Hand-over after the visit to a maker of welding cells. They sell complete cells from a catalogue to small steelwork shops, which have a fitter but no robot engineer. They need a six-axis arc welding robot arm on its own pedestal, with wire feeder and torch fitted. Volume is 1,500 a year.

**Work**
- Payload is 6 kg at the tool flange, with its centre of mass up to 60 mm in front of the flange and 100 mm off its axis.
- Reach is 1,373 mm from the waist axis to the wrist centre. Over tall frames the wrist centre must still get 950 mm out at 1,500 mm above the floor.
- The waist turns at least 300°, because the nozzle cleaner stands behind the robot. The wrist rolls ±170° and bends ±120° with the torch on.
- Speed is at least 130°/s at waist, shoulder and elbow, and 350°/s at the wrist axes.
- A seam start approached from the same side repeats within 0.2 mm.

**Fits to**
- Floor: four M16 anchors on a 410 mm square.
- Tool face: ISO 9409-1-40-4-M6.
- Their cabinet: 200 V three-phase, 1,000 W on average over a work cycle. Its cables end in heavy-duty plugs, size 16B for power and brakes and size 6B with 24 contacts for the encoders.

**Surroundings and safety**
- Spatter, fume and grinding dust; IP 54.
- Welding current, up to 350 A, must not find a way through the arm.
- If the control fails, waist, shoulder and elbow must be caught mechanically.

**Handling and service**
- At most 220 kg with pedestal and welding equipment, for the shops' hoists.
- The shop's fitter must be able to re-zero every axis with simple hand gauges.

**Cost**
- They aim at €9,500 to make, without cabinet and welding equipment.

Processes and suppliers are open.

The designer's answer:

### What the load asks of each joint

The shoulder has the hardest static case: everything stretched out level. With estimated masses it carries the payload (6 kg at 1.38 m, 81 N m), forearm and wrist (10 kg at 0.95 m, 93 N m), elbow and drives (18 kg at 0.6 m, 106 N m), feeder (4 kg at 0.6 m, 24 N m) and lower arm (19 kg at 0.3 m, 56 N m). That is about 360 N m. The elbow holds about 80 N m.

At the wrist the payload sits 160 mm from the bend axis and 100 mm to the side, so 6 × 9.81 × 0.189 = 11 N m. The last axis sees 6 × 9.81 × 0.1 = 5.9 N m.

### An arm that folds, on a low pedestal

A gantry covering the same radius would span about 2.75 m round the work and could not stand on the four anchors. A serial arm can.

The shoulder is 150 mm ahead of the waist axis, the lower arm is 600 long, and the forearm is 615 long and offset by 100. Reach is 150 + 600 + √(615² + 100²) = 1,373 mm.

The shoulder is 525 above the robot's foot. Standing on the floor, the arm would get only 888 mm out at 1,500 high. A 160 mm pedestal raises that to 1,062 mm.

The elbow motor and its reducer could stay at the shoulder and drive through a rod. That would take about 7.9 kg off the elbow and save 46 N m of the shoulder's 500. It would also add a rod and its bearings beside the cables, so the motor goes on the elbow axis.

### Cables through the waist, motor beside it

A motor on the waist axis would be simplest, but the cables would then loop round the outside. At 200 mm radius, 300° takes about 1 m of loose cable in the spatter.

Instead the waist reducer is hollow, with a 57 bore. A fixed steel tube with acetal liners leaves 36 mm for the leads, which twist individually. The motor stands 75 mm off the axis and drives a centre gear, 24 teeth to 96. With the reducer's 31:1 this gives 124:1.

### Motors and reducers against the need

Waist, shoulder and elbow use bought cycloidal reducers, whose built-in angular contact bearings carry the next link. The wrist uses strain wave units with crossed roller bearings.

| Axis | Motor | Ratio | Rated torque | Static need | Speed | Motor speed |
|---|---|---|---|---|---|---|
| J1 | 1,000 W | 124 | 330 N m | none | 150°/s | 3,100 rpm |
| J2 | 1,500 W | 121 | 500 N m | 360 N m | 160°/s | 3,230 rpm |
| J3 | 750 W | 121 | 245 N m | 80 N m | 170°/s | 3,430 rpm |
| J4 | 200 W | 76.5 | 36 N m | 11 N m | 400°/s | 5,100 rpm |
| J5 | 100 W | 75 | 16 N m | 11 N m | 400°/s | 5,000 rpm |
| J6 | 100 W | 66.7 | 7.8 N m | 5.9 N m | 520°/s | 5,780 rpm |

J1 works only against inertia. A full-reach swing stores about 190 J, so inertia is 2 × 190 / 2.62² = 55 kg m². Rated torque reaches full speed in about 0.44 s.

### Two motors inside the forearm

Wrist motors at the elbow would need nested shafts and bearings along the forearm. Two 0.95 kg motors inside the forearm cost J3 only 0.95 × 9.81 × (0.483 + 0.417) = 8.4 N m. Each drives a 9 mm toothed belt under a side cover. J5's belt goes straight to its reducer; J6's turns a cross shaft and a bevel pair. Turning J5 therefore also turns J6's input, which the controller must correct.

J4 is hollow too, with its motor beside the axis, so the wrist leads pass through an 18 mm liner.

### Aluminium where it moves, iron where it stands

The mass limit settles the links. The turret casting is an estimated 28 kg in aluminium; in iron, with the same walls, it would add some 47 kg and take the whole past 220 kg. Moving links and housings are A356, heat-treated to T6. The base stays still, so it is cast iron.

At 1,500 a year the cost aim rules out pressure dies for nine different aluminium castings. They are sand cast with a draft of 1.2° or more and about 3 mm of stock on most machined faces. The reducer and motor seats of J2 and J3 must line up within 0.025 mm, so the reducer's is cut true to a bore made with the motor's.

Spur gears outside the bought reducers are 16MnCr5, hobbed, case-hardened and ground. Shafts, flange and trunnion are turned from C45. Sheet parts are laser cut.

The pedestal is a 350 mm square tube, 8 mm thick, welded between plates. In a hard shoulder stop the floor sees about 1,450 N m plus an estimated 1.8 kN of inertia force at 0.685 m, together 2.7 kN m. Each of two anchors then pulls 2,700 / (2 × 0.41) = 3.3 kN; with the arm over a corner, one pulls up to 2,700 / (0.41 × √2) = 4.7 kN.

### Catching a runaway axis

J1 to J3 meet polyurethane buffers within 3° past their limits. J1's buffer sits on a soft S355 pin, 20 mm across, which bends. Its plastic moment is 20³/6 × 345 = 460 N m. The lug meets it 39 mm below its root, so the force starts at 12 kN, and 190 J with the motor cut bends it by at most 0.41 rad, or 24°. A motor still driving at its 950 N m peak takes up 950 × 39 / 133 = 279 of the 460 N m. The pin would then bend by 190 / 181 = 1.05 rad, or 60°, and the lug could slip past it, so a thicker pin or a higher lug is needed. A stiff pin would pass a higher force into the turret. The price is a new pin and a reducer check after a full crash.

### Keeping current, spatter and dust out

A 14 mm laminate disc and glass epoxy bushes separate the torch bracket from the flange. A 6 mm pad and bushes do the same under the feeder. Cloth sleeves shield wrist, bracket and collision sensor.

Lip seals, O-rings and gaskets close the chambers, and split rubber plugs close the cable entries. The J4 motor plate also needs liquid gasket on both faces, which isn't drawn. The six encoders share supply and battery on a junction board in the base, which brings their wires down to the plug's 24 contacts. Power and encoder leads run as two bundles, held on both sides of the joints they cross.

### Building and zeroing it

Gears and reducers are built up on the bench. The turret goes on the base, then come shoulder drive, lower arm, elbow and the finished forearm. The harness is drawn in with its plugs on, and covers close last. The robot is then lowered onto two dowels on the pedestal, and the welding equipment follows.

Every joint has a 4 mm slot on both links; one gauge blade sets its zero. Steel blocks on the lower arm take a precision level as a check on J2.

### Check against the brief

- **Payload:** met statically on every axis. At top speed all six motors run above their 3,000 rpm rating, those of J4 to J6 by far, and give less torque there; to be tested.
- **Reach:** met, 1,373 mm, and 1,062 mm at 1,500 high. The controller's interference check keeps the forearm off the turret.
- **Ranges:** waist 340° and roll ±190°, met. The bend joint has ±140°. With J6 turned so that the torch bracket points sideways, the bracket lies 114 mm from the bend axis and is 28 mm in half width, so at ±120° it passes 114 × 0.866 − 28 × 0.5 = 85 mm from the forearm's axis, where the forearm reaches 50 mm: clear, but the conduit's path must still be checked, over the roll too. From about 110° either way the bracket can meet the forearm at other angles of J6, so these are lost: with the torch on, the controller must hold J5 within ±120° and, past ±105°, J6 within 15° of sideways. Whether that will do is still to be asked of the buyer; if not, the bracket must be shorter or stand further from the flange. At 105° a bracket that points straight back passes 114 × 0.966 − 178 × 0.259 = 64 mm from the forearm's axis; at 120° one that is 15° off sideways passes 114 × 0.866 − (28 + 150 × 0.259) × 0.5 = 65 mm from it.
- **Speeds:** met by ratio and motor speed, 150°/s and 400°/s at the slowest axes.
- **Repeatability:** to be tested. Gear play at J1 allows about 0.35 mm at full reach on reversal, so seam starts need approaching from one side.
- **Anchors, tool face, plugs:** met.
- **Wire feeder and torch fitted:** missed as yet; both are on the arm, but the torch conduit's loop has nothing to hang from.
- **200 V:** met. **1,000 W average:** to be tested.
- **IP 54:** to be tested.
- **Welding current:** both paths are insulated; to be tested at 350 A.
- **Mechanical stops:** fitted on J1 to J3, but J1's is too weak against a driving motor. Those of J2 and J3 have to be worked out for the same case, then all three tested.
- **Mass:** met by estimate, 138 + 44 + 8 = 190 kg against 220.
- **Zeroing:** met, with slots on all six joints; the wrist's cloth comes off first.
- **Cost:** not costed; to be done against the €9,500 before release. Sand castings, bought drive units and one motor type for J5 and J6 serve it.

Besides J1's stop, two weak spots remain. At the end of J3's travel the encoder bundle bends on an estimated 27 mm, where 28 is advised; its run from the upper strap to the duct must be re-led or lengthened. The torch conduit's loop also needs a spring balancer in the cell. Its pull, the length of its line and a hook from which the loop can follow the arm through the waist's 340° have to be worked out with the buyer. The model doesn't have this balancer.

design.py (build123d, millimetres) builds the pieces and their assembly, and ends with product, the parts list, where each made piece names the folder of its shop programs. Its other words: bodies: what moves as one, the first standing still; joins: how the copies of a body hold; joints: a tree, each at 0 in the pose drawn; couples: gears, screws, belts and cables; cables: drawn only; order: each copy with the way it comes from, and how far; show: about six seconds of the product at work; stands: false if it is held, hung or bolted down; mounted: what a wall, door or bench holds; yearly: how many are made in a year; spec: the ratings, loads, sizes and flows of such a product; drives: what moves each axis; tools: tool points with their payload; harnesses: wires and cables with their ends, holds and runs, cut to length; tolerances: datums, sizes and fits that matter, by piece. Part 1 of 5:

FILE: design.py
"""Six-axis arc welding robot, 6 kg payload and 1,373 mm reach, on its pedestal, with wire feeder and torch."""

from functools import cache
from math import acos, atan2, cos, degrees, pi, radians, sin, sqrt, tan
from types import SimpleNamespace as Sizes

from build123d import *


# Axes
SHOULDER_X, SHOULDER_Z = 150, 525
ARM_LENGTH, ELBOW_OFFSET, FOREARM_LENGTH, WRIST_LENGTH = 600, 100, 615, 100
# J3 is counted against the lower arm, which the cable duct nears at both ends; against level, as the controller counts it, it has over 315 degrees
# Each range is its joint's own, and J1 to J3 meet a buffer within 3 degrees of each end
# The controller's interference check keeps the wrist off the floor, and off the turret, which it would reach from J3 = 85
POSE = {"J1": 58, "J2": -21, "J3": 41, "J4": 0, "J5": 30, "J6": 0}
TRAVEL = {"J1": (-170, 170), "J2": (-120, 145), "J3": (-138, 116), "J4": (-190, 190), "J5": (-140, 140), "J6": (-360, 360)}

# Foundry and machine shop
DRAFT, STOCK, LEAD_IN, SLAB_CUTTER = 1.2, 3, 0.5, 80
EDGE_BREAK = 0.3  # of the cut edges that a hand or a cable meets; they are drawn sharp
PITCH = {3: 0.5, 4: 0.7, 5: 0.8, 6: 1, 8: 1.25, 10: 1.5, 12: 1.75, 16: 2}
CLEARANCE = {3: 3.4, 4: 4.5, 5: 5.5, 6: 6.6, 8: 9, 10: 11, 12: 13.5, 16: 18}
HEAD = {3: 5.5, 4: 7, 5: 8.5, 6: 10, 8: 13, 10: 16, 12: 18, 16: 24}  # ISO 4762
SOCKET = {3: 2.5, 4: 3, 5: 4, 6: 5, 8: 6, 10: 8, 12: 10, 16: 14}
PILOT_PLAY, MILLED_PLAY, PIN_PLAY, PRESS, BACKLASH = 0.04, 0.08, 0.02, 0.02, 0.08
DRIVE_PLAY, COAXIAL = 0.02, 0.025  # motors and cycloidal reducers are h7 in H7; on J2 and J3 the motor's pilot lies this far off the reducer's axis at most

# DIN 6885 keys by their shafts: width, length, depth in the shaft and in the hub
KEYS = {8: Sizes(w=3, length=10, sunk=1.8, way=1.4), 11: Sizes(w=4, length=12, sunk=2.5, way=1.8), 16: Sizes(w=5, length=14, sunk=3, way=2.3)}

# Each joint has a slot on both its links; at the joint's zero they are in line and take one gauge blade
ZERO_SLOT = 4

# Seals: O-rings, by their outside diameters, are squeezed by a fifth, rubber gaskets down to washers round their screws, foam by a third
CORD, GLAND, SMALL_RING, CARRIER_RINGS = 2, 1.6, 50, {"J1": 104, "J2": 90, "J3": 62}
WASHERS, SEALING_WASHER = {4: (4.3, 9, 0.8), 5: (5.3, 10, 1), 8: (8.4, 16, 1.6), 10: (10.5, 20, 2)}, (5.7, 9, 1)
SIDE_GASKET, SIDE_SPACER, ELBOW_GASKET, PLATE_GASKET = 3, (4.3, 8, 2), 1.2, 1.2
# Where cables enter a housing, a split rubber plug is closed round them and pushed into its bore; holes are (diameter, x, y)
CABLE_SEALS = {"Guard seal": Sizes(bore=38, length=20, collar=42, holes={"power": (16.5, -7, 0), "signal": (11, 9.5, 0)}),
               "Duct seal": Sizes(bore=32, length=14, collar=35, holes={"power": (12, 6, 0), "signal": (9.5, -7, 0)}),
               "Grommet": Sizes(bore=32, length=11, collar=40, holes={"power": (8, -6, 1), "signal": (3.5, 3, 8), "feeder": (5, 4, -7)})}
SEAL_COLLAR, SEAL_RIB = 4, Sizes(pitch=3, height=2.4, squeeze=0.6)

# Two-stage cycloidal reducers; depths from the output face
RV1 = Sizes(outer=222, pcd=206, screws=16, m=8, pilot=190, carrier=170, out_pcd=140, out_screws=12, out_m=10, bore=57,
            pin_circle=84, pin=3, throw=1.3, crank=16, post=56, module=1.25, sun=48, planet=36)
RV2 = Sizes(outer=183, pcd=168, screws=16, m=8, pilot=152, carrier=134, out_pcd=104, out_screws=12, out_m=10, bore=24,
            pin_circle=67, pin=2.5, throw=1.2, crank=16, post=42, module=1, sun=18, planet=54)
RV3 = Sizes(outer=136, pcd=124, screws=12, m=6, pilot=112, carrier=98, out_pcd=74, out_screws=9, out_m=8, bore=18,
            pin_circle=49, pin=2, throw=0.9, crank=12, post=30, module=0.7, sun=18, planet=54)
RV_PINS, RV_CASE, RV_FLANGE, RV_SEAT, RV_BACK = 40, 4, 22, 42, 57
RV_DISCS, RV_DISC, RV_GEARS, RV_BEARINGS, RV_RING = (21.5, 32.5), 10, (59, 68), (11, 45), 49
CARRIER_RECESS = 3

# Servo motors; depths behind the flange face
MOTOR1 = Sizes(side=100, corner=135, pcd=115, m=8, flange=10, pilot=95, shaft=16, stub=24, key=13.5, stator=78, brake=106, length=135, cap=76, rotor=58)
MOTOR2 = Sizes(side=100, corner=135, pcd=115, m=8, flange=10, pilot=95, shaft=16, stub=24, key=13.5, stator=102, brake=130, length=159, cap=76, rotor=58)
MOTOR3 = Sizes(side=80, corner=106, pcd=90, m=6, flange=8, pilot=70, shaft=16, stub=24, key=13.5, stator=80, brake=104, length=130, cap=62, rotor=46)
MOTOR4 = Sizes(side=60, corner=80, pcd=70, m=4, flange=6, pilot=50, shaft=11, stub=30, key=22, stator=54, brake=72, length=96, cap=36, rotor=32)
MOTOR5 = Sizes(side=60, corner=80, pcd=70, m=4, flange=6, pilot=50, shaft=8, stub=19, key=13, stator=40, brake=58, length=82, cap=36, rotor=32)
SPIGOT, PINION_HUB, SEAL = 3, 28, (28, 40, 7)

# Strain wave reducers; depths from the output face
WAVE4 = Sizes(outer=115, flange=12, seat=21, pcd=102, screws=12, m=4, body=90, length=48, output=76, out_pcd=58, out_screws=12, out_m=4, teeth=64, shaft=35, ratio=50)
WAVE5 = Sizes(outer=78, flange=18, seat=22, pcd=70, screws=8, m=3, body=62, length=24.5, output=44, out_pcd=27, out_screws=6, out_m=4, teeth=43, shaft=8, ratio=50)
WAVE6 = Sizes(outer=65, flange=7, seat=13, pcd=57, screws=8, m=3, body=50, length=28, output=36, out_pcd=17, out_screws=6, out_m=4, teeth=35, shaft=8, ratio=80)

# Pedestal
PEDESTAL_HEIGHT, PEDESTAL_FOOT, PEDESTAL_WALL = 160, (460, 12), 8
PEDESTAL_TOP, PEDESTAL_PLATE, PEDESTAL_COLUMN, ANCHOR_PITCH = (366, 18), 20, 350, 410

# Base
FOOT_SIDE, FOOT_HEIGHT, FOOT_PITCH, FOOT_WASHER = 326, 20, 274, (17, 30, 3)
FOOT_DOWEL, FOOT_DOWELS = (10, 20), [(140, -100), (140, 100)]
DRUM_RADIUS, DRUM_HEIGHT, DRUM_WALL = 165, 168, 11
DECK_UNDER, DECK_TOP, J1_FACE, DECK_BRACKET_X = 102, 116, 122, -112
BOX_BACK, BOX_WIDTH, BOX_HEIGHT, BOX_WINDOW = 235, 200, 124, (164, 84)
J1_TUBE, J1_TUBE_BORE, J1_TUBE_FLANGE, J1_TUBE_PCD, J1_TUBE_TOP = 45, 40, 72, 60, 229
J1_LINER_BORE, J4_LINER_BORE, LINER_PRESS, LINER_LIP = 36, 18, 0.1, 4
# The J1 stop lug is a web between the drum's wall and a flange, on a low buttress; rows are inner and outer radius, width, height over the deck
STOP_LUG = [(111, 155, 16.5, 21), (101, 116, 44, 17), (86, 154, 56, 5)]
GALLERY_BEARING, GALLERY_Z, GALLERY_START = 120, 110, 44  # lets old grease out from under the J1 reducer
CENTRE_BEARING, J1_SEAL = (50, 65, 7), (J1_TUBE, 62, 8)
TIE_BRACKET, TIE_BRACKET_HOLES, TIE_PITCH = Sizes(width=44, foot=24, height=76, sheet=3, radius=3), [(-10, 15), (10, 15)], 18

# Turret
TABLE_UNDER, TABLE_RIM, TABLE_STEP, TABLE_TOP, TABLE_SIDE = 176, 190, 11, 234, -150
TABLE_PLAN = [(0, 0, 168), (182, -112, 40), (180, 0, 66)]
UPRIGHT_RIGHT, UPRIGHT_LEFT, HEAD_FACE, HEAD_RADIUS = -116, 10, -128, 100
UPRIGHT = [(224, 222, 0), (252, 420, 300), (254, 629, 103), (46, 627, 70), (44, 438, 30), (110, 431, 70), (178, 385, 45), (178, 222, 0)]
STRUT, STRUT_HALF = [(72, 441, 10), (72, 624, 10), (2, 624, 12), (-8, 505, 30), (-128, 378, 30), (-128, 222, 0), (-70, 222, 0), (-70, 362, 40), (2, 441, 50)], 58
TURRET_POCKET = [(-116, 250, 8), (-82, 250, 8), (-82, 368, 30), (-6, 453, 30), (52, 453, 8), (52, 586, 8), (12, 586, 8), (4, 500, 30), (-116, 373, 16)]
J1_PAD, J1_MOTOR_BEARING, J1_ADAPTER = 238, -60, 14
PAD_BEVEL = 1  # cast on, as no chamfer mill reaches under the arch
# The guard is a tube on a welded foot, behind the J1 motor; it shuts the leads in where they twist, and holds them high over J1
GUARD, GUARD_WAY = Sizes(d=42, wall=2, length=132, foot=5, ear=8), 40
GUARD_BORE, GUARD_SCREWS = GUARD.d - 2 * GUARD.wall, [polar(39, J1_MOTOR_BEARING + angle) for angle in (65, 180, 295)]
J1_WHEEL, J1_PINION, J1_WHEEL_Z, J1_ROOF = 96, 24, (201, 211), 214
J1_CENTRES = RV1.module * (J1_WHEEL + J1_PINION) / 2
J1_STOP_RADIUS, J2_STOPS = 133, [(203, -114, 284), (-98, -100, 266)]
# A stop is a polyurethane bush on a pin, which is sunk in a bore of the turret; its screw only keeps it there
# The J1 pin is soft: an overrun at full load, reach and speed, 190 J, bends it by about 20 degrees at 18 kN or less, and it is then renewed
STOP1 = Sizes(d=20, sunk=48, bush=28, length=50, head=23, m=6, screw=25)
STOP2 = Sizes(d=25, sunk=36, bush=48, length=44, head=29, m=8, screw=80)
MOTOR_BEHIND_OUTPUT = 115  # J2 and J3; it leaves a neck on their pinions for the hob to run out in
LOBE_PLAN = [(-80, -151, 10), (-16, -268, 85), (190, -268, 70), (214, -151, 10)]
LOBE_TOP, LOBE_WALL, LOBE_FLOOR, LOBE_EXIT, LOBE_SLOT, TRENCH_X = 238, 5, 3, (148, -208), 15, -32
LOBE_SCREWS, LOBE_FLOOR_SCREWS = [(188, -161), (110, -258), (-3, -248)], [(10, -138), (50, -130), (140, -136), (180, -134)]

# Lower arm; rows are height, half width, inner face, outer face
ARM_ROWS = [(0, 85, -133, -238), (100, 69, -132, -230), (200, 65, -128, -222), (300, 63, -121, -213), (400, 59, -109, -204), (500, 54, -93, -195), (600, 63, -85, -186)]
ARM_BEVEL, ARM_WALL, ARM_RIB = (30, 22), 8, Sizes(width=12, depth=18)
HUB2, HUB3 = Sizes(radius=88, inner=-130, outer=-195), Sizes(radius=66, inner=-82, outer=-158)
ARM_SLOT, ARM_NOTCHES, ARM_NOTCH, ARM_STRAPS = (243, 368, 26), (172, 430), 42, (142, 462)

# Elbow casing
CASING_FACE, BARREL_RADIUS, BARREL_STEP, BARREL_END, BARREL_TAIL = -80, 77, -16, 72, 68
BARREL_VENT, BARREL_NOTCH = Sizes(d=5, y=-58, dip=10), Sizes(width=8, depth=22, dip=40)  # they drain the reducer's skirt and the motor's well
CASING_FRONT, CASING_BACK, CASING_HALF, CASING_LOW, CASING_TOP, CASING_WALL = 70, -110, 69, 31, 188, 8
CASING_TAIL = (130, 128, 26)
DUCT_X, DUCT_END, DUCT_LOW, DUCT_TOP, DUCT_WALL = (-20, 40), -194, 106, 172, 9
LUGS, LUG_TOP = [(-130, -50, 66), (-154, -92, 84)], 138  # from y, to y, front
BUFFER, BUFFER_BACK, BUFFER_SCREWS = (52, 28, 13), 3, [(-16, 0), (16, 0)]
BUFFER_Y, BUFFER_REACH, J3_OVERRUN = -126, (97, 114), 2
J4_SCREWS, J4_DOWELS = [(-54, -54), (54, -54), (-54, 70), (54, 70)], [(-54, 8), (54, 20)]
COVER_SCREWS = [(y, z) for y in (-51, 51) for z in (54, 154)]
FEEDER_PLATE_SCREWS = [(x, y) for x in (8, 42) for y in (-46, 46)]
DUCT_SCREWS = [(x, z) for x in (-15, 35) for z in (134, 156)]
ELBOW_COVER_DEPTH, COVER_WALL = 52, 4

# J4
J4_PLATE, J4_FLANGE, J4_WALL, J4_FACE, J4_NOSE = 10, 107, 110, 122, 208
J4_WHEEL, J4_PINION, J4_GEARS, J4_TUBE, J4_TUBE_BORE = 54, 36, (88, 98), 25, 21  # module 1
J4_RINGS = {"output": 72, "tube": 62}  # with a third round the reducer's body, they shut the gear chamber's front
J4_CENTRES, J4_SEAL, J4_MOTOR_SEAL = (J4_WHEEL + J4_PINION) / 2, (J4_TUBE, 35, 7), (MOTOR4.shaft, 22, 6)

# Forearm; rows are distance from J3, half width, half height, corner radius
FOREARM_ROOT = J4_FACE + WAVE4.seat
FOREARM_ROWS = [(200, 56.5, 56.5, 55.5), (230, 55, 55, 54), (260, 51, 51, 49), (290, 48, 48, 42), (320, 47, 47, 31), (350, 46.5, 46.5, 19), (380, 45, 45, 14)]
FOREARM_HALF, FORK_RADIUS, FORK_GAP, FORK_ROOT, BAY_HALF = 46, 44, 34.5, 524, 38
SIDE_PLAN = [(358, -46, 14), (FOREARM_LENGTH + FORK_RADIUS, -FORK_RADIUS, 43.5), (FOREARM_LENGTH + FORK_RADIUS, FORK_RADIUS, 43.5), (358, 46, 14)]
SIDE_SCREWS, SIDE_EAR, SIDE_COVER = [(x, z) for x in (384, 548) for z in (-42, 42)], 7.5, 18
MOTOR_WALL, BELT_CENTRE, BELT_WIDTH, BELT_PITCH = 40, 53.5, 9, 3  # HTD 3M
BELT5, BELT6 = Sizes(driver=20, driven=30, centres=131.9), Sizes(driver=24, driven=20, centres=198)

# Wrist
J5_FACE, J5_WEB, WRIST_HALF, WRIST_RADIUS, WRIST_BARREL, WRIST_BORE = -23, -14, 33.5, 40, 32.5, 38
J6_FACE, MITRE_TEETH, TRUNNION, TRUNNION_PCD, TRUNNION_BEARING = 88, 20, 60, 48, (60, 78, 10)
TOOL_FLANGE, TOOL_PCD, TOOL_RECESS = 50, 40, 25  # ISO 9409-1-40-4-M6

# Welding equipment; heights from the tool flange
DISC, BRACKET, SENSOR_OFFSET, SENSOR, TORCH_OFFSET = (56, 14), (56, 20), 150, (56, 116), 203
HOLDER, TORCH_BODY, TORCH_BACK, TORCH_BEND, TORCH_ANGLE, TORCH_TIP = 22, 32, 80, 196, 45, 165
CLOTH, CLOTH_SQUEEZE, WRAP_GAP, TIE_WIDTH, FEEDER_PLATE = 1, 0.1, 1, 4.8, 8
FEEDER_PAD, SENSOR_PIN, TORCH_KEY = ((-10, 60), 116, 6), (4, 5), (4, 18.5, 10)

# Self-adhesive plates, without their lettering
LABEL, RATING_PLATE, LABEL_SHEET, ARM_LABEL, J4_LABEL = (60, 32), (66, 66), 0.5, (-64.5, -160, 285), (-20, 150)


# ---------------------------------------------------------------- sketches and plain solids

X, Y, Z = Vector(1, 0, 0), Vector(0, 1, 0), Vector(0, 0, 1)
UP = (Align.CENTER, Align.CENTER, Align.MIN)


def facing(way, origin=(0, 0, 0), x=None):
    """A plane that looks along way."""
    return Plane(origin, x_dir=x or (Y if abs(Vector(way).X) > 0.9 else X), z_dir=way)


def polar(radius, angle):
    return radius * cos(radians(angle)), radius * sin(radians(angle))


def bolt_circle(pcd, count, start=0):
    return [polar(pcd / 2, start + 360 * k / count) for k in range(count)]


def corners(w, h, r=0, x=0, y=0):
    return [(x - w / 2, y - h / 2, r), (x + w / 2, y - h / 2, r), (x + w / 2, y + h / 2, r), (x - w / 2, y + h / 2, r)]


def square(pitch):
    return [p[:2] for p in corners(pitch, pitch)]


def outline(points, inset=0):
    """A face through corners (x, y, radius), anticlockwise, with its sides moved in by inset."""
    spots, ends, edges = [Vector(p[0], p[1]) for p in points], [], []
    for k, (spot, point) in enumerate(zip(spots, points)):
        a, b = (spot - spots[k - 1]).normalized(), (spots[(k + 1) % len(spots)] - spot).normalized()
        turn = atan2(a.cross(b).Z, a.dot(b))
        spot += Z.cross(a + b) * (inset / (1 + a.dot(b)))
        radius = point[2] and max(point[2] - (inset if turn > 0 else -inset), 1)
        leg = radius * tan(abs(turn) / 2)
        ends.append((spot - a * leg, spot + b * leg, a if radius else None))
    for k, (start, end, way) in enumerate(ends):
        edges.append(Edge.make_line(ends[k - 1][1], start))
        if way is not None:
            edges.append(Edge.make_tangent_arc(start, way, end))
    return Face(Wire(edges))


def band(circles, inset=0):
    """The face inside a band stretched anticlockwise round circles (x, y, radius)."""
    circles = [(Vector(x, y), r - inset) for x, y, r in circles]
    pairs = list(zip(circles, circles[1:] + circles[:1]))
    normals = [degrees(atan2((q - p).Y, (q - p).X) - acos((r - s) / (q - p).length)) for (p, r), (q, s) in pairs]
    edges = []
    for k, ((p, r), (q, s)) in enumerate(pairs):
        wrap = (normals[k] - normals[k - 1]) % 360
        edges.append(Edge.make_three_point_arc(*(p + polar(r, normals[k] - wrap * f) for f in (1, 0.5, 0))))
        edges.append(Edge.make_line(p + polar(r, normals[k]), q + polar(s, normals[k])))
    return Face(Wire(edges))


def oblong(length, width, x=0, y=0):
    return band([(x + side * (length - width) / 2, y, width / 2) for side in (-1, 1)])


def polygon(points):
    return Face(Wire.make_polygon([Vector(*p) for p in points]))


def disc(d, x=0, y=0):
    return Face(Wire.make_circle(d / 2, Plane((x, y, 0))))


def rod(d, start, end, on=Plane.XY, at=(0, 0), taper=0):
    """A cylinder along the normal of a plane; taper narrows it toward its end."""
    foot = Plane(on.from_local_coords((*at, start)), x_dir=on.x_dir, z_dir=on.z_dir * (1 if end > start else -1))
    length = abs(end - start)
    return Solid.make_cone(d / 2, d / 2 - length * tan(radians(taper)), length, foot) if taper else Solid.make_cylinder(d / 2, length, foot)


def prism(face, start, end, on=Plane.XY):
    return Solid.extrude(on.offset(start) * face, on.z_dir * (end - start))


def block(x, y, z):
    return Solid.make_box(x[1] - x[0], y[1] - y[0], z[1] - z[0], Plane((x[0], y[0], z[0])))


def turned(profile, on=Plane.XY):
    """A solid of revolution from corners (radius, height) or (radius, height, edge radius)."""
    return on * Solid.revolve(Plane.XZ * outline([(*p, 0)[:3] for p in profile]), 360, Axis.Z)


def drafted(face, *ends, on=Plane.XY, draft=DRAFT):
    """A face drawn from the parting to each of its ends (height, edge radius), with foundry draft."""
    halves = []
    for height, radius in ends:
        start = face if face.normal_at().Z * height > 0 else -face
        half = Solid.extrude_taper(start, Z * height, draft).solid()
        if radius:
            half = half.fillet(radius, half.faces().sort_by(Axis.Z)[-1 if height > 0 else 0].edges())
        halves.append(half)
    return on * (halves[0].fuse(halves[1]).solid() if len(halves) > 1 else halves[0])


def crowned(face, on, lean, reach=300):
    """A cutter that leaves draft: a face at the parting, swept to both sides while it leans into the casting."""
    slope = Vector(lean).normalized() * (reach * tan(radians(DRAFT)))
    return [Solid.extrude(on * face, on.z_dir * side * reach + slope) for side in (1, -1)]


def beyond(way, at, pull):
    """All that lies past a drafted face which looks along way."""
    return crowned(outline(corners(200, 1600, x=at + 100)), facing(pull, x=way), -way)


def wall_boss(at, toward, radius, on):
    """A screw boss that runs out into the wall beside it."""
    return prism(band([(*at, radius), (at[0] + 20 * toward.X, at[1] + 20 * toward.Y, radius + 4)]), -1, 100, on)


def gear_face(module, teeth, backlash=BACKLASH):
    """Involute teeth of 20 degrees, one of them on +X."""
    pitch = module * teeth / 2
    base, root, tip = pitch * cos(radians(20)), pitch - 1.25 * module, pitch + module
    involute = lambda r: tan(acos(base / r)) - acos(base / r)
    half = lambda r: degrees((pi * module / 2 - backlash) / (2 * pitch) + involute(pitch) - involute(max(r, base)))
    foot, edges = max(base, root), []
    for k in range(teeth):
        at = lambda r, side, tooth=k: polar(r, 360 * tooth / teeth + side * half(r))
        flank = [foot + (tip - foot) * f for f in (0, 0.1, 0.3, 0.6, 1)]
        edges += [Edge.make_line(at(root, -1), at(foot, -1))] if foot > root else []
        edges += [Edge.make_spline([at(r, -1) for r in flank]), Edge.make_line(at(tip, -1), at(tip, 1)), Edge.make_spline([at(r, 1) for r in flank[::-1]])]
        edges += [Edge.make_line(at(foot, 1), at(root, 1))] if foot > root else []
        edges.append(Edge.make_line(at(root, 1), at(root, -1, k + 1)))
    return Face(Wire(edges))


def tooth_gaps(module, teeth, start, end):
    return prism(disc(module * (teeth + 3)).cut(gear_face(module, teeth)).face(), start, end)


def key_solid(d, z=0):
    """The key on the +X side of a shaft of this diameter."""
    key = KEYS[d]
    return prism(oblong(key.length, key.w, z), d / 2 - key.sunk, d / 2 - key.sunk + key.w, facing(X, x=Z))


def keyway(d, start, end):
    return block((0, d / 2 + KEYS[d].way), (-KEYS[d].w / 2, KEYS[d].w / 2), (start, end))


# ---------------------------------------------------------------- machined features
# Each stands on a plane that looks toward the tool; rise is the stock above that plane, core the hole already there.


def feature(kind, name, on, size, depth=0, at=((0, 0),), rise=0, core=0, through=False):
    return Sizes(kind=kind, name=name, on=on, size=size, depth=depth, at=list(at), rise=rise, core=core, through=through)


def faced(name, on, w, h, at=(0, 0), rise=STOCK + 4):
    return feature("face", name, on, (w, h), at=[at], rise=rise)


def bored(name, on, d, depth, **more):
    return feature("bore", name, on, d, depth, **more)


def seat(name, on, d, depth, **more):
    """A locating bore with a lead-in; one that is too large for the boring head is milled and gauged."""
    return feature("seat", name, on, d, depth, **more)


def pocket(name, on, w, h, r, depth, **more):
    return feature("pocket", name, on, (w, h, r), depth, **more)


def slotted(name, on, width, length, depth, at, rise=0):
    """A slot along x, as wide as its cutter."""
    return feature("slot", name, on, (length, width), depth, at, rise)


def zero_slot(joint, on, start, end, depth, rise=0):
    return slotted(f"{joint} zero slot", on, ZERO_SLOT, abs(end - start), depth, [((start + end) / 2, 0)], rise)


def side_milled(name, on, x, length, height):
    """The near half of a face that looks toward -x, cut with the side of an end mill."""
    return feature("wall", name, on, (20.6, length + 30, 10.2), 0.5, [(x - 10.3, 0)], height)


def drilled(name, on, d, depth, at, **more):
    return feature("drill", name, on, d, depth, at, **more)


def spot_faced(name, on, d, rise, at):
    return feature("spot face", name, on, d, 0, at, rise)


def reamed(name, on, d, depth, at, **more):
    return feature("ream", name, on, d, depth, at, **more)


def tapped(name, on, m, depth, at, **more):
    return feature("tap", name, on, m, depth, at, **more)


def port(name, on, m, depth):
    """A drilled grease passage with a thread in its mouth."""
    return feature("tap", name, on, m, m + 4, rise=0.5, core=depth)


def pilot_hole(cut):
    """Diameter and depth of the hole under a tap or reamer."""
    if cut.kind == "tap":
        return round(cut.size - PITCH[cut.size] + 0.01, 1), cut.core or cut.depth + (4 if cut.through else 2.5) * PITCH[cut.size]
    return round(cut.size) - 0.2, cut.depth + 1.5


def removed(cut):
    """The metal that a feature takes away."""
    solids = []
    for at in cut.at:
        if cut.kind == "slab":
            solids.append(prism(oblong(cut.size[0] + SLAB_CUTTER, SLAB_CUTTER, at[0], at[1] + (SLAB_CUTTER - cut.size[1]) / 2), -cut.depth, cut.rise, cut.on))
            continue
        if cut.kind in ("face", "pocket", "wall"):
            solids.append(prism(outline(corners(*cut.size, x=at[0], y=at[1])), -cut.depth, cut.rise, cut.on))
            continue
        if cut.kind == "slot":
            solids.append(prism(oblong(*cut.size, *at), -cut.depth, cut.rise + 0.01, cut.on))
            continue
        r, top = cut.size / 2, cut.rise + 0.01
        profile = [(0, -cut.depth), (r, -cut.depth), (r, top), (0, top)]
        if cut.kind == "groove":
            profile = [(max(x, cut.core / 2), z) for x, z in profile]
        if cut.kind == "seat":
            profile[2:3] = [(r, -LEAD_IN), (r + LEAD_IN, 0), (r + LEAD_IN, top)]
        if cut.kind in ("tap", "ream") and not cut.through:
            d, depth = pilot_hole(cut)
            profile[:1] = [(0, -depth - d / 2 * tan(radians(31 if cut.core else 20))), (d / 2, -depth), (d / 2, -cut.depth)]
        solids.append(turned(profile, cut.on.location * Pos(*at)))
    return solids


def mouths(cuts, name, lift=0):
    """The places of the named feature's holes."""
    return [cut.on.location * Pos(*at, lift) for cut in cuts if cut.name == name for at in cut.at]


def case_circle(unit):
    return bolt_circle(unit.pcd, unit.screws, 180 / unit.screws)


def output_circle(unit):
    return bolt_circle(unit.out_pcd, unit.out_screws, 180 / unit.out_screws)


def motor_circle(motor):
    return bolt_circle(motor.pcd, 4, 45)


def motor_seat(joint, on, motor, room, rise, through=False):
    """Flange face, pilot, oil seal seat and threads for a motor on a main axis; the pinion way is bored with them, and the reducer's pilot is then cut true to it."""
    return [bored(f"{joint} motor face", on, room, 0, rise=rise),
            seat(f"{joint} motor pilot", on, motor.pilot, SPIGOT + 1),
            seat(f"{joint} oil seal seat", on.offset(-SPIGOT - 1), SEAL[1], SEAL[2]),
            seat(f"{joint} pinion way", on.offset(-SPIGOT - 1 - SEAL[2]), PINION_HUB + 4, 12),
            tapped(f"{joint} motor threads", on, motor.m, (3 if through else 1.5) * motor.m + 2.5, motor_circle(motor), through=through)]


def carrier_seat(joint, on, unit, grip, rise):
    """Pilot recess for a reducer's carrier, and its screw holes from the far side."""
    back = facing(-on.z_dir, on.offset(-CARRIER_RECESS - grip).origin, on.x_dir)
    head = HEAD[unit.out_m] if unit is RV1 else WASHERS[unit.out_m][1]  # in aluminium the screws bear on washers
    return [seat(f"{joint} carrier pilot", on, unit.carrier + MILLED_PLAY * (unit.carrier > 100), CARRIER_RECESS),
            bored(f"{joint} carrier O-ring seat", on.offset(-CARRIER_RECESS), CARRIER_RINGS[joint], GLAND),
            spot_faced(f"{joint} carrier screw seats", back, head + 2, rise, output_circle(unit)),
            drilled(f"{joint} carrier screw holes", on.offset(-CARRIER_RECESS), CLEARANCE[unit.out_m], grip + 1, output_circle(unit))]


# ---------------------------------------------------------------- base

BOX_FACE = facing(-X, (-BOX_BACK, 0, BOX_HEIGHT / 2 - 2), -Y)
PLATE_SCREWS = [(u, v) for u in (-86, 0, 86) for v in (-51, 51)]
EARTH_SCREWS = [(-86, -46 - 16 * k) for k in range(4)]


def on_drum(angle, z):
    return facing((*polar(1, angle), 0), (*polar(DRUM_RADIUS - z * tan(radians(DRAFT)), angle), z), Z)


DRUM_PLUGS = [on_drum(56, 136), on_drum(58, 40)]
BASE_CUTS = [
    faced("mounting face", facing(-Z), 430, 350, (-40, 0)),
    bored("cable tube face", facing(-Z, (0, 0, DECK_UNDER)), J1_TUBE_FLANGE + 4, 0, rise=STOCK),
    bored("cable tube O-ring seat", facing(-Z, (0, 0, DECK_UNDER)), SMALL_RING, GLAND),
    seat("cable tube pilot", facing(-Z, (0, 0, DECK_UNDER + GLAND)), J1_TUBE, 26),
    tapped("cable tube threads", facing(-Z, (0, 0, DECK_UNDER)), 5, 12, bolt_circle(J1_TUBE_PCD, 3)),
    pocket("bracket pad", facing(-Z, (0, 0, DECK_UNDER)), 50, 40, 11, 0, at=[(DECK_BRACKET_X, -14)], rise=STOCK),
    tapped("bracket threads", facing(-Z, (0, 0, DECK_UNDER)), 5, 11, [(DECK_BRACKET_X + x, -y) for x, y in TIE_BRACKET_HOLES]),
    spot_faced("earth screw seats", facing(-Z, (0, 0, DECK_UNDER)), 18, STOCK, EARTH_SCREWS),
    tapped("earth threads", facing(-Z, (0, 0, DECK_UNDER)), 5, 9, EARTH_SCREWS),
    reamed("foot dowel holes", facing(-Z), FOOT_DOWEL[0] + PILOT_PLAY, FOOT_DOWEL[1] / 2 + 1, FOOT_DOWELS),
    faced("drum rim", facing(Z, (0, 0, DRUM_HEIGHT)), 340, 340),
    zero_slot("J1", facing(Z, (0, 0, DRUM_HEIGHT), -X), DRUM_RADIUS - 20, DRUM_RADIUS, 3),
    bored("J1 boss face", facing(Z, (0, 0, J1_FACE + CARRIER_RECESS)), RV1.carrier + 30, 0, rise=STOCK),
    *carrier_seat("J1", facing(Z, (0, 0, J1_FACE + CARRIER_RECESS)), RV1, J1_FACE - DECK_UNDER, STOCK),
    drilled("J1 grease way", facing(Z, (0, 0, J1_FACE - GLAND)), 8, J1_FACE - GLAND - GALLERY_Z, [polar(GALLERY_START, GALLERY_BEARING)]),
    spot_faced("foot bolt seats", facing(Z, (0, 0, FOOT_HEIGHT - 1)), 34, 3, square(FOOT_PITCH)),
    drilled("foot bolt holes", facing(-Z), CLEARANCE[16], FOOT_HEIGHT + 1, square(FOOT_PITCH)),
    *[side_milled("connector face", facing(side, (0, 0, BOX_HEIGHT / 2)), -BOX_BACK, BOX_WIDTH, BOX_HEIGHT / 2 + 1) for side in (Z, -Z)],
]
BASE_FIXTURE = [tapped("fixture threads", facing(Z, (0, 0, DECK_TOP)), 6, 19, bolt_circle(264, 6, 30), through=True)]  # plugged after machining
BASE_JIG = [tapped("connector plate threads", BOX_FACE, 5, 12, PLATE_SCREWS),
            *[drilled("inspection hole", on, 20, DRUM_WALL + 4, [(0, 0)], rise=1) for on in DRUM_PLUGS],
            *[drilled("drain hole", on_drum(angle, DECK_TOP + 4.5), 8, DRUM_WALL + 9, [(0, 0)], rise=1) for angle in (135, -135)],  # from the well to the outside
            port("J1 grease outlet", on_drum(GALLERY_BEARING, GALLERY_Z), 12, DRUM_RADIUS - GALLERY_START + 2)]


@cache
def base_casting():
    parting, top = Plane.XY.offset(-STOCK), DRUM_HEIGHT + STOCK
    lean = tan(radians(DRAFT))
    inner, boss = DRUM_RADIUS - DRUM_WALL, RV1.carrier / 2 + 9
    with BuildPart() as casting:
        add(drafted(outline(corners(FOOT_SIDE, FOOT_SIDE, 24)), (FOOT_HEIGHT + STOCK + 1, 4), on=parting))
        add(rod(2 * DRUM_RADIUS, -STOCK, top, taper=DRAFT))
        add(drafted(outline(corners(40, 78, 6, x=DRUM_RADIUS - 15)), (120, 3), on=parting))  # front pad
        add(drafted(outline(corners(140, BOX_WIDTH, 8, x=70 - BOX_BACK - STOCK - 2)), (BOX_HEIGHT + STOCK, 4), on=parting))
        well = [(0, J1_FACE + 5, 0), (boss, J1_FACE + 5, 2), (boss + 2, DECK_TOP, 4), (inner - top * lean - 2, DECK_TOP, 6), (inner - top * lean, top + 1, 0), (0, top + 1, 0)]
        revolve(Plane.XZ * outline(well), Axis.Z, mode=Mode.SUBTRACT)
        for near, far, width, height in STOP_LUG:
            add(drafted(outline(corners(far - near, width, 4, x=-(near + far) / 2)), (height + 1, 2), on=Plane.XY.offset(DECK_TOP - 1)))
        add(drafted(outline(corners(66, 22, 3, x=inner - 31)), (6, 2), on=facing(Z, Z * (DECK_TOP - 1), (*polar(1, GALLERY_BEARING), 0))))  # rib over the grease gallery
    return casting.part


def base_room():
    """The room under the deck, and the tunnel from it to the connector plate."""
    inner = DRUM_RADIUS - DRUM_WALL
    under = turned([(0, -STOCK - 1), (inner, -STOCK - 1), (inner - 3, DECK_UNDER - 2, 8), (0, DECK_UNDER - 2)])
    return under + prism(outline(corners(*BOX_WINDOW, 12, y=-3)), -140, STOCK + 3, BOX_FACE)


def make_base():
    with BuildPart() as base:
        add(base_casting())
        add(base_room(), mode=Mode.SUBTRACT)
        for cut in BASE_FIXTURE + BASE_CUTS + BASE_JIG:
            add(removed(cut), mode=Mode.SUBTRACT, clean=False)
    return base.part


# ---------------------------------------------------------------- turret

J2_FACE = HUB2.inner - CARRIER_RECESS
J1_SEAT = facing(-Z, (0, 0, J1_FACE + RV_SEAT))
J2_SEAT = facing(-Y, (SHOULDER_X, J2_FACE + RV_SEAT, SHOULDER_Z))
J2_MOTOR_FACE = facing(Y, (SHOULDER_X, J2_FACE + MOTOR_BEHIND_OUTPUT, SHOULDER_Z))
J1_MOTOR_AXIS = polar(J1_CENTRES, J1_MOTOR_BEARING)
J1_MOTOR_ROOF = facing(-Z, (*J1_MOTOR_AXIS, J1_ROOF), (*polar(1, J1_MOTOR_BEARING + 90), 0))
EYEBOLT_SEAT, NAME_RECESS = facing(Z, (30, -22, 622)), facing(X, (239, -53, 400))
STRUT_BACK = [Vector(x, 0, z) for x, z, _ in STRUT[2:4]]
RATING_SEAT = facing(Y.cross(STRUT_BACK[1] - STRUT_BACK[0]), (STRUT_BACK[0] + STRUT_BACK[1]) / 2).offset(-0.8)  # a flat across the parting line


def stop_seat(joint, on, stop, rise):
    floor = on.offset(-stop.sunk)
    return [bored(f"{joint} stop face", on, stop.bush + 2, 0, rise=rise),
            seat(f"{joint} stop bore", on, stop.d, stop.sunk),
            drilled("J1 stop screw hole", floor, CLEARANCE[stop.m], J1_PAD + 2 - floor.origin.Z, [(0, 0)]) if stop is STOP1 else tapped(f"{joint} stop thread", floor, stop.m, 2 * stop.m + 4, [(0, 0)])]


TURRET_CUTS = [
    faced("J1 case face", J1_SEAT, 250, 250),
    seat("J1 case pilot", J1_SEAT, RV1.pilot, RV_BACK - RV_SEAT + 1, core=RV1.pilot - 8),
    tapped("J1 case threads", J1_SEAT, RV1.m, 18, case_circle(RV1)),
    bored("centre gear clearance", facing(-Z, (0, 0, J1_ROOF)), 80, 0, rise=2),
    seat("centre gear bearing seat", facing(-Z, (0, 0, J1_ROOF)), CENTRE_BEARING[1] + PILOT_PLAY, 7.2),
    seat("cable tube seal seat", facing(-Z, (0, 0, J1_ROOF + 7.2)), J1_SEAL[1], 8.8),
    bored("cable tube way", facing(-Z, (0, 0, J1_ROOF + 16)), J1_TUBE + 3, J1_TUBE_TOP + LINER_LIP + 1 - J1_ROOF - 16),
    bored("cable way", facing(-Z, (0, 0, J1_TUBE_TOP + LINER_LIP + 1)), GUARD_WAY, 8),
    bored("J1 pinion clearance", J1_MOTOR_ROOF, 38, 0, rise=J1_ROOF - J1_FACE - RV_BACK),
    seat("J1 adapter pilot", J1_MOTOR_ROOF, 36, J1_PAD - J1_ROOF + 6),
    spot_faced("J1 motor thread reliefs", J1_MOTOR_ROOF.offset(-7), CLEARANCE[MOTOR1.m], 52, motor_circle(MOTOR1)),
    tapped("J1 motor threads", J1_MOTOR_ROOF.offset(-7), MOTOR1.m, J1_PAD - J1_ROOF + 1, motor_circle(MOTOR1), through=True),
    spot_faced("guard thread reliefs", facing(-Z, (0, 0, J1_PAD - 12)), CLEARANCE[5], 14, [(x, -y) for x, y in GUARD_SCREWS]),
    tapped("guard threads", facing(-Z, (0, 0, J1_PAD - 12)), 5, 18, [(x, -y) for x, y in GUARD_SCREWS], through=True),
    pocket("lobe floor face", facing(-Z, (0, 0, TABLE_UNDER)), 340, 38, 11, 0, at=[(70, 136.5)], rise=STOCK + 1),
    tapped("lobe floor threads", facing(-Z, (0, 0, TABLE_UNDER)), 6, 12, [(x, -y) for x, y in LOBE_FLOOR_SCREWS]),
    *stop_seat("J1", facing(-Z, (J1_STOP_RADIUS, 0, TABLE_UNDER)), STOP1, 6),
    zero_slot("J1", facing(-Z, (0, 0, TABLE_UNDER - 5), -X), DRUM_RADIUS - 12, DRUM_RADIUS + 7, 3, 1),
    faced("head face", facing(-Y, (SHOULDER_X, HEAD_FACE, SHOULDER_Z)), 210, 210),
    bored("J2 case recess", facing(-Y, (SHOULDER_X, HEAD_FACE, SHOULDER_Z)), RV2.outer + 2, J2_FACE + RV_SEAT - HEAD_FACE, core=RV2.pilot - 8),
    seat("J2 case pilot", J2_SEAT, RV2.pilot, RV_BACK - RV_SEAT + 1, core=RV2.pilot - 8),
    tapped("J2 case threads", J2_SEAT, RV2.m, 18, case_circle(RV2)),
    zero_slot("J2", facing(-Y, (SHOULDER_X, HEAD_FACE, SHOULDER_Z)), HEAD_RADIUS - 12, HEAD_RADIUS + 4, 3),
    *[cut for at in J2_STOPS for cut in stop_seat("J2", facing(-Y, at), STOP2, 2.5)],
    *motor_seat("J2", J2_MOTOR_FACE, MOTOR2, MOTOR2.corner + 3, 6),
    feature("slab", "J1 pad", Plane.XZ.offset(-46), (166.8, 10), at=[(54, J1_PAD + 5)], rise=184),
    feature("slab", "rating plate seat", facing(-Y, RATING_SEAT.origin + Y * 40, Y.cross(RATING_SEAT.z_dir)), (RATING_PLATE[0] + 2, 4), at=[(0, 2)], rise=80),
    spot_faced("eyebolt seat", EYEBOLT_SEAT, 32, 6, [(0, 0)]),
    tapped("eyebolt thread", EYEBOLT_SEAT, 12, 23, [(0, 0)]),  # takes a DIN 580 M12 for transport
]
TURRET_JIG = [
    tapped("J1 grease ports", facing(Z, (0, 0, TABLE_TOP - 1.3)), 6, 23, [(-42, 64), (42, 64)], through=True, rise=0.2),  # vent and inlet; the outlet is in the base
    tapped("table accessory threads", facing(Z, (0, 0, TABLE_TOP - 0.6)), 6, 17, [(-126, -66), (-108, 76), (0, 132), (108, 76), (205, 25)], through=True, rise=0.2),
    tapped("leg accessory threads", Plane.XZ.offset(STRUT_HALF), 6, 13, [(-99, 330), (-60, 412), (30, 560)], through=True),
    tapped("J2 grease outlet", J2_MOTOR_FACE, 6, 24, [(0, 60)], through=True, rise=2.5),
    *[tapped("table front thread", facing(out, Vector(x, y, TABLE_TOP - 21) + out * (r - TABLE_STEP + 1), Z), 8, 14, [(0, 0)], rise=0.2)
      for (x, y, r), angle in zip(TABLE_PLAN[1:], (-55, 5)) for out in [Vector(polar(1, angle))]],
]


@cache
def turret_casting():
    head = facing(-Y, (SHOULDER_X, 0, SHOULDER_Z))
    with BuildPart() as casting:
        extrude(Plane.XY.offset(TABLE_UNDER - 6) * band(TABLE_PLAN), TABLE_RIM - TABLE_UNDER + 6)
        extrude(Plane.XY.offset(TABLE_RIM) * band(TABLE_PLAN), TABLE_STEP, taper=45)
        extrude(Plane.XY.offset(TABLE_RIM) * band(TABLE_PLAN, TABLE_STEP - 1), TABLE_TOP - TABLE_RIM + 0.5)
        fillet(casting.faces().sort_by(Axis.Z)[-1].edges(), 9)
        add(beyond(Z, TABLE_TOP, Y) + beyond(-Z, 5 - TABLE_UNDER, Y), mode=Mode.SUBTRACT)
        split(bisect_by=Plane.XZ.offset(-TABLE_SIDE), keep=Keep.BOTTOM)
        add(rod(RV1.outer + 10, J1_SEAT.origin.Z - 6, TABLE_UNDER + 2).cut(*beyond(-Z, 5 - J1_SEAT.origin.Z, Y)))
        add(drafted(outline(corners(51, 67, 11, TRENCH_X, 218)), (-45, 2), on=Plane.XZ.offset(1 - TABLE_SIDE)), mode=Mode.SUBTRACT)  # cable trench
        for pad in (band([(-16, 32, 12), (-7, 0, 22), (*J1_MOTOR_AXIS, 64), (84, 0, 22), (12, 22, 22)]), disc(18, J1_STOP_RADIUS - 2)):  # for motor and guard, and for the stop's screw
            bevel = drafted(pad, (PAD_BEVEL + 6, 0), on=Plane.XY.offset(J1_PAD - PAD_BEVEL), draft=45)
            add(prism(pad, TABLE_TOP - 8, J1_PAD - PAD_BEVEL).fuse(bevel).cut(*beyond(Z, J1_PAD + 4.5, Y)))
        for shape, right, left in ((UPRIGHT, UPRIGHT_RIGHT, UPRIGHT_LEFT), (STRUT, -STRUT_HALF, STRUT_HALF)):
            leg = drafted(outline(shape), (-right, 0), (-left, 0), on=Plane.XZ)
            add(leg.fillet(7, [e for side in leg.faces().filter_by(Axis.Y) for e in side.edges() if e.center().Z > TABLE_TOP]))
        x, y, z = J2_STOPS[1]
        add(drafted(outline(corners(52, 72, 14, x, z - 10)), (2 - y, 3), on=Plane.XZ))  # lug of the rear stop
        add(rod(2 * HEAD_RADIUS + 1, 100, STOCK - HEAD_FACE, head, taper=DRAFT))
    return casting.part


@cache
def turret_rooms():
    """The J1 gear chamber, the pocket under the table, the J2 gear chamber and motor well, the hollows of both legs and the name recess."""
    low, floor, ledge = J1_SEAT.origin.Z - 8, -J2_MOTOR_FACE.origin.Y + 20, -J2_SEAT.origin.Y + STOCK
    j1 = turned([(0, low), (RV1.pilot / 2 - 4, low), (RV1.pilot / 2 - 6, J1_ROOF - 1, 8), (0, J1_ROOF - 1)])
    under = prism(band(TABLE_PLAN, 21), low, TABLE_TOP - 14).cut(rod(RV1.outer + 14, 0, 300), block((-200, 300), (-200, -96), (0, 300)), prism(band([(90, 0, 22), (J1_STOP_RADIUS, 0, 22)]), 0, 300))
    j2 = turned([(0, floor), (RV2.pilot / 2 - 6, floor, 6), (RV2.pilot / 2 - 4, ledge), (RV2.outer / 2 - 3, ledge, 3), (RV2.outer / 2 - 2, STOCK + 2 - HEAD_FACE), (0, STOCK + 2 - HEAD_FACE)],
                facing(-Y, (SHOULDER_X, 0, SHOULDER_Z)))
    leg = drafted(outline(TURRET_POCKET), (2 * STRUT_HALF - 9, 4), on=Plane.XZ.offset(-STRUT_HALF - 2))
    front = drafted(outline([(189, 205, 4), (205, 205, 4), (230, 350, 60), (230, 452, 8), (168, 422, 4), (189, 394, 30)]), (50, 6), (-50, 6), on=Plane.XZ.offset(53))
    front -= prism(outline(corners(60, 44)), 0, STOP2.sunk + 28, facing(Y, J2_STOPS[0]))  # boss of the front stop
    well = turned([(0, J2_MOTOR_FACE.origin.Y + 2.5), (72, J2_MOTOR_FACE.origin.Y + 2.5, 4), (74, UPRIGHT_LEFT + 1), (0, UPRIGHT_LEFT + 1)], facing(Y, (SHOULDER_X, 0, SHOULDER_Z)))
    recess = drafted(outline(corners(104, 68, 12)), (-16, 2), on=NAME_RECESS.offset(16), draft=6)
    return j1, under + front, j2, well, leg, recess


def make_turret():
    with BuildPart() as turret:
        add(turret_casting())
        add(list(turret_rooms()), mode=Mode.SUBTRACT)
        for cut in TURRET_CUTS + TURRET_JIG:
            add(removed(cut), mode=Mode.SUBTRACT, clean=False)
    return turret.part


LOBE_CUTS = [
    faced("rim", facing(-Z, (0, 0, TABLE_UNDER)), 330, 140, (62, 210)),
    tapped("threads", facing(-Z, (0, 0, TABLE_UNDER)), 6, 12, [(x, -y) for x, y in LOBE_SCREWS]),
    pocket("cable exit", facing(Z, (0, 0, LOBE_TOP)), 58, 40, 16, LOBE_WALL + 2, at=[LOBE_EXIT]),
    pocket("cable slot", facing(Z, (0, 0, LOBE_TOP)), LOBE_SLOT, 58, 6.5, 12, at=[(LOBE_EXIT[0], TABLE_SIDE - 20)]),  # the cover slides off past the cables
]
LOBE_DOORS = [(TRENCH_X, 50), (LOBE_EXIT[0], LOBE_SLOT + 8)]  # to the trench, and under the slot
LOBE_PARTING, LOBE_HEIGHT = Plane.XY.offset(TABLE_UNDER - STOCK), LOBE_TOP - TABLE_UNDER + STOCK


def lobe_cover_casting():
    return drafted(outline(LOBE_PLAN), (LOBE_HEIGHT, 6), on=LOBE_PARTING)


def lobe_cover_room():
    with BuildPart() as room:
        add(drafted(outline(LOBE_PLAN, LOBE_WALL), (LOBE_HEIGHT - LOBE_WALL, 3), on=LOBE_PARTING, draft=1.5))
        add([wall_boss(at, toward, 8, LOBE_PARTING) for at, toward in zip(LOBE_SCREWS, (Y, -Y, Vector(polar(1, 240))))], mode=Mode.SUBTRACT)
        for x, width in LOBE_DOORS:
            add(drafted(outline(corners(width, 24, 6, x, TABLE_SIDE - 2)), (LOBE_HEIGHT - 10, 3), on=LOBE_PARTING, draft=2))
    return room.part


def make_lobe_cover():
    with BuildPart() as cover:
        add(lobe_cover_casting())
        add(lobe_cover_room(), mode=Mode.SUBTRACT)
        for cut in LOBE_CUTS:
            add(removed(cut), mode=Mode.SUBTRACT, clean=False)
    return cover.part


# ---------------------------------------------------------------- lower arm


def arm_outer_face(z):
    return ARM_ROWS[0][3] + (ARM_ROWS[-1][3] - ARM_ROWS[0][3]) * z / ARM_LENGTH


def arm_hub_cuts(joint, hub, unit, z, grip):
    inner, outer = facing(Y, (0, hub.inner, z)), facing(-Y, (0, hub.outer + 18, z))
    return [bored(f"{joint} hub face", inner, 2 * hub.radius + 34, 0, rise=STOCK + 4, core=50),
            *carrier_seat(joint, inner, unit, grip, hub.inner - hub.outer - grip + 6),
            zero_slot(joint, inner, hub.radius - 10, hub.radius + 4, 3),
            spot_faced("grease nipple seat", outer, 18, 19, [(0, 0)]),
            tapped("grease nipple thread", outer, 6, 10, [(0, 0)], through=True)]


STRAP_PADS = [facing(-Y, (0, round(arm_outer_face(z)) + 3, z)) for z in ARM_STRAPS]
STRAP_SCREWS, ZEROING_SCREWS = [(-28, 0), (28, 0)], [(-9, 0), (9, 0)]
ZEROING_PADS = [facing(way, way * (HUB3.radius - 2) + Vector(0, -124, ARM_LENGTH)) for way in (X, -X)]
ARM_CUTS = [
    *arm_hub_cuts("J2", HUB2, RV2, 0, 48),
    *arm_hub_cuts("J3", HUB3, RV3, ARM_LENGTH, 62),
    *[pocket("strap pad", on, 84, 18, 6.5, 0, rise=5) for on in STRAP_PADS],
    *[tapped("strap threads", on, 5, 11, STRAP_SCREWS) for on in STRAP_PADS],
    *[side_milled("zeroing block flat", facing(Y, (0, -148, ARM_LENGTH), way), 2 - HUB3.radius, 24, 72) for way in (X, -X)],
]
ARM_JIG = [tapped("zeroing block threads", on, 6, 12, ZEROING_SCREWS) for on in ZEROING_PADS]

ARM_DRAINS = [drilled("drain holes", facing(Y, (0, y, z)), 6.6, ARM_WALL + 4, [(-15, 0), (15, 0)], rise=2) for y, z in ((-132, 112), (-95, 488))]


def arm_body(wall=0):
    lean, (across, deep) = tan(radians(DRAFT)), ARM_BEVEL
    sections = []
    for z, half, inner, outer in ARM_ROWS:
        side = [(half - across, outer + (half - across) * lean, 10), (half, outer + deep, 10), (half, inner - half * lean, 11)]
        points = [(0, outer, 0), *side, (0, inner, 0), *[(-x, y, r) for x, y, r in side[::-1]]]
        sections.append(Pos(0, 0, z) * outline(points, wall).outer_wire())
    return Solid.make_loft(sections)


def arm_scoops(wall=0):
    """The ramps from the outer face down to both hubs."""
    low = [(HUB2.outer, -120, 0), (HUB2.outer, 42, 70), (HUB2.outer - 60, 170, 0), (HUB2.outer - 60, -120, 0)]
    high = [(HUB3.outer, ARM_LENGTH + 120, 0), (HUB3.outer - 60, ARM_LENGTH + 120, 0), (HUB3.outer - 60, ARM_LENGTH - 160, 0), (HUB3.outer, ARM_LENGTH - 42, 60)]
    return [cutter for points in (low, high) for cutter in crowned(outline(points, -wall), Plane.YZ, Y)]


@cache
def lower_arm_casting():
    with BuildPart() as casting:
        add(arm_body())
        for hub, z in ((HUB2, 0), (HUB3, ARM_LENGTH)):
            boss = turned([(0, hub.outer - 1), (hub.radius, hub.outer - 1, 12), (hub.radius, hub.inner + 6), (0, hub.inner + 6)], facing(Y, (0, 0, z), Z))
            add(boss.cut(*beyond(Y, hub.inner + STOCK + 1, X)))
        add(arm_scoops(), mode=Mode.SUBTRACT)
        add(drafted(outline(corners(*LABEL, 2), -2), (4, 1), on=facing(-X, ARM_LABEL).offset(-4), draft=5))
    return casting.part


def arm_openings():
    """The two mouths and the middle slot of the cable tunnel: outline, and the depth of its floor."""
    r = ARM_NOTCH / 2
    return [(band([(0, 60, r), (0, ARM_NOTCHES[0] - r, r)]), -HUB2.outer + 1),
            (band([(0, ARM_SLOT[0] + ARM_SLOT[2] / 2, ARM_SLOT[2] / 2), (0, ARM_SLOT[1] - ARM_SLOT[2] / 2, ARM_SLOT[2] / 2)]), 180),
            (band([(0, ARM_NOTCHES[1] + r, r), (0, ARM_LENGTH - 60, r)]), -HUB3.outer + 1)]


@cache
def lower_arm_room():
    with BuildPart() as room:
        add(arm_body(ARM_WALL))
        add(arm_scoops(ARM_WALL), mode=Mode.SUBTRACT)
        add([prism(face, floor - 12, floor + 2, Plane.XZ) for face, floor in arm_openings()[::2]])
        add([rod(2 * hub.radius - 8, 0, 300, facing(-Y, (0, 0, z), Z)) for hub, z in ((HUB2, 0), (HUB3, ARM_LENGTH))], mode=Mode.SUBTRACT)
        add([prism(outline(corners(200, ARM_RIB.width)), -ARM_RIB.depth, 10, on) for on in STRAP_PADS], mode=Mode.SUBTRACT)  # ribs behind the straps
        for face, floor in arm_openings():
            add(prism(face, floor, 240, Plane.XZ))
    return room.part


def hub_rooms():
    """The grease chambers in the hubs."""
    return [turned([(0, hub.outer + 25), (r - 0.7, hub.outer + 25, 3), (r, hub.inner + 6), (0, hub.inner + 6)], facing(Y, (0, 0, z))) for hub, z, r in ((HUB2, 0, 41), (HUB3, ARM_LENGTH, 27))]


def make_lower_arm():
    with BuildPart() as arm:
        add(lower_arm_casting())
        add([lower_arm_room(), *hub_rooms()], mode=Mode.SUBTRACT)
        for cut in ARM_DRAINS + ARM_CUTS + ARM_JIG:
            add(removed(cut), mode=Mode.SUBTRACT, clean=False)
    return arm.part


# ---------------------------------------------------------------- elbow

J3_FACE = HUB3.inner - CARRIER_RECESS
J3_SEAT = facing(-Y, (0, J3_FACE + RV_SEAT, 0))
J3_MOTOR_FACE = facing(Y, (0, J3_FACE + MOTOR_BEHIND_OUTPUT, 0))
DUCT_FACE = Plane.XZ.offset(-DUCT_END)
CASING_REAR = facing(-X, (CASING_BACK, 0, 0), -Y)
CASING_MIDDLE, CASING_HEIGHT = (CASING_TOP + CASING_LOW) / 2, CASING_TOP - CASING_LOW
CASING_SECTION = corners(2 * CASING_HALF + 2, CASING_HEIGHT + 5, 16, y=CASING_MIDDLE + 1.5)
TAIL_SECTION = corners(*CASING_TAIL, y=ELBOW_OFFSET + 4)
TAIL_MOUTH = [(y, z, 46) for y, z, _ in TAIL_SECTION]
GROMMET_SEAT = facing(Y, (-76, CASING_HALF - 4, 118))
BULKHEAD, BULKHEAD_WALL, DUCT_SEAL = facing(-Y, (12, -130, 144)), 12, CABLE_SEALS["Duct seal"]  # shuts the duct off from the motor room
CASING_WEB = facing(-Y, (-66, -26, 130))


def tie_web(on):
    """A rib across a room, with three slots for the cable ties."""
    return prism(outline(corners(30, 220)).cut(*[outline(corners(14, 11, 4, y=y)) for y in (-20, 0, 20)]).face(), -3, 3, on)


def on_j4(x, way=X):
    """A plane across the J4 axis, in the elbow's frame."""
    return facing(way, (x, 0, ELBOW_OFFSET), Y * way.X)


def buffer_seat(limit, reach):
    """A face of the casing that lies parallel to the lower arm's flank, one buffer off it, just past a limit of J3."""
    side = 1 if limit > 0 else -1
    return Plane(Rot(Y=-limit - side * J3_OVERRUN) * facing(-X * side, (side * (ARM_ROWS[-2][1] + BUFFER[2]), BUFFER_Y, -reach)).location)


def barrel_side(dip):
    """The way out of the J3 barrel, at this angle below the forearm."""
    return Vector(cos(radians(dip)), 0, -sin(radians(dip)))


BUFFER_SEATS = [buffer_seat(*end) for end in zip(TRAVEL["J3"], BUFFER_REACH)]
CASING_CUTS = [
    bored("barrel face", facing(-Y, (0, CASING_FACE, 0)), 2 * BARREL_RADIUS + 2, 0, rise=5, core=RV3.outer - 6),
    bored("J3 case recess", facing(-Y, (0, CASING_FACE, 0)), RV3.outer + 2, J3_FACE + RV_SEAT - CASING_FACE, core=RV3.pilot - 8),
    seat("J3 case pilot", J3_SEAT, RV3.pilot, RV_BACK - RV_SEAT + 1, core=RV3.pilot - 8),
    tapped("J3 case threads", J3_SEAT, RV3.m, 13, case_circle(RV3)),
    zero_slot("J3", facing(-Y, (0, CASING_FACE, 0)), BARREL_RADIUS - 12, BARREL_RADIUS + 4, 3),
    faced("duct face", DUCT_FACE, 70, 76, (sum(DUCT_X) / 2, (DUCT_LOW + DUCT_TOP) / 2)),
    tapped("duct cover threads", DUCT_FACE, 4, 10, DUCT_SCREWS),
    bored("duct seal face", BULKHEAD, DUCT_SEAL.collar + 1, 0, rise=BULKHEAD.origin.Y - DUCT_END, core=DUCT_SEAL.bore - 10),
    bored("duct seal hole", BULKHEAD, DUCT_SEAL.bore, BULKHEAD_WALL + 2, core=DUCT_SEAL.bore - 10),
    *motor_seat("J3", J3_MOTOR_FACE, MOTOR3, MOTOR3.corner + 3, 6, through=True),  # its threads also hold the casing on the mill; the screws' thread lock seals them
    slotted("barrel notch", facing(Y, Y * BARREL_END, barrel_side(BARREL_NOTCH.dip)), BARREL_NOTCH.width, 26, BARREL_NOTCH.depth, [(BARREL_TAIL - 4, 0)]),
    spot_faced("grommet seat", GROMMET_SEAT, CABLE_SEALS["Grommet"].collar + 2, 4, [(0, 0)]),
    bored("grommet hole", GROMMET_SEAT, CABLE_SEALS["Grommet"].bore, CASING_WALL + 2),
    pocket("front face", on_j4(CASING_FRONT), 176, 176, 11, 0, at=[(0, CASING_MIDDLE - ELBOW_OFFSET)], rise=STOCK + 1),
    tapped("J4 housing threads", on_j4(CASING_FRONT), 8, 16, J4_SCREWS),
    reamed("J4 dowel holes", on_j4(CASING_FRONT), 6 - PRESS, 10, J4_DOWELS),
    *[side_milled("rear face", facing(side, (0, 0, CASING_MIDDLE)), CASING_BACK, CASING_HEIGHT, CASING_HALF) for side in (Y, -Y)],
    faced("feeder pad", facing(Z, (0, 0, CASING_TOP)), 100, 150, (CASING_FRONT - 45, 0)),
    tapped("feeder plate threads", facing(Z, (0, 0, CASING_TOP)), 6, 16, FEEDER_PLATE_SCREWS, through=True),
]
CASING_ACCESSORY = [tapped("accessory threads", facing(Y, (0, CASING_HALF + 0.8, 0)), 6, 13, [(x, -z) for x, z in ((-2, 154), (22, 154), (22, 126), (4, 134))], through=True, rise=0.3)]
CASING_JIG = [tapped("cover threads", CASING_REAR, 5, 12, COVER_SCREWS),
              *[tapped("buffer threads", on, 4, 10.5, BUFFER_SCREWS) for on in BUFFER_SEATS],
              drilled("barrel vent", facing(barrel_side(BARREL_VENT.dip), Y * BARREL_VENT.y, Y).offset(BARREL_RADIUS), BARREL_VENT.d, 9, [(0, 0)], rise=0.3),
              tapped("J3 grease outlet", facing(-X, (-BARREL_TAIL - 1.8, 0, 0)), 6, 21, [(0, 0)], through=True, rise=0.3)]
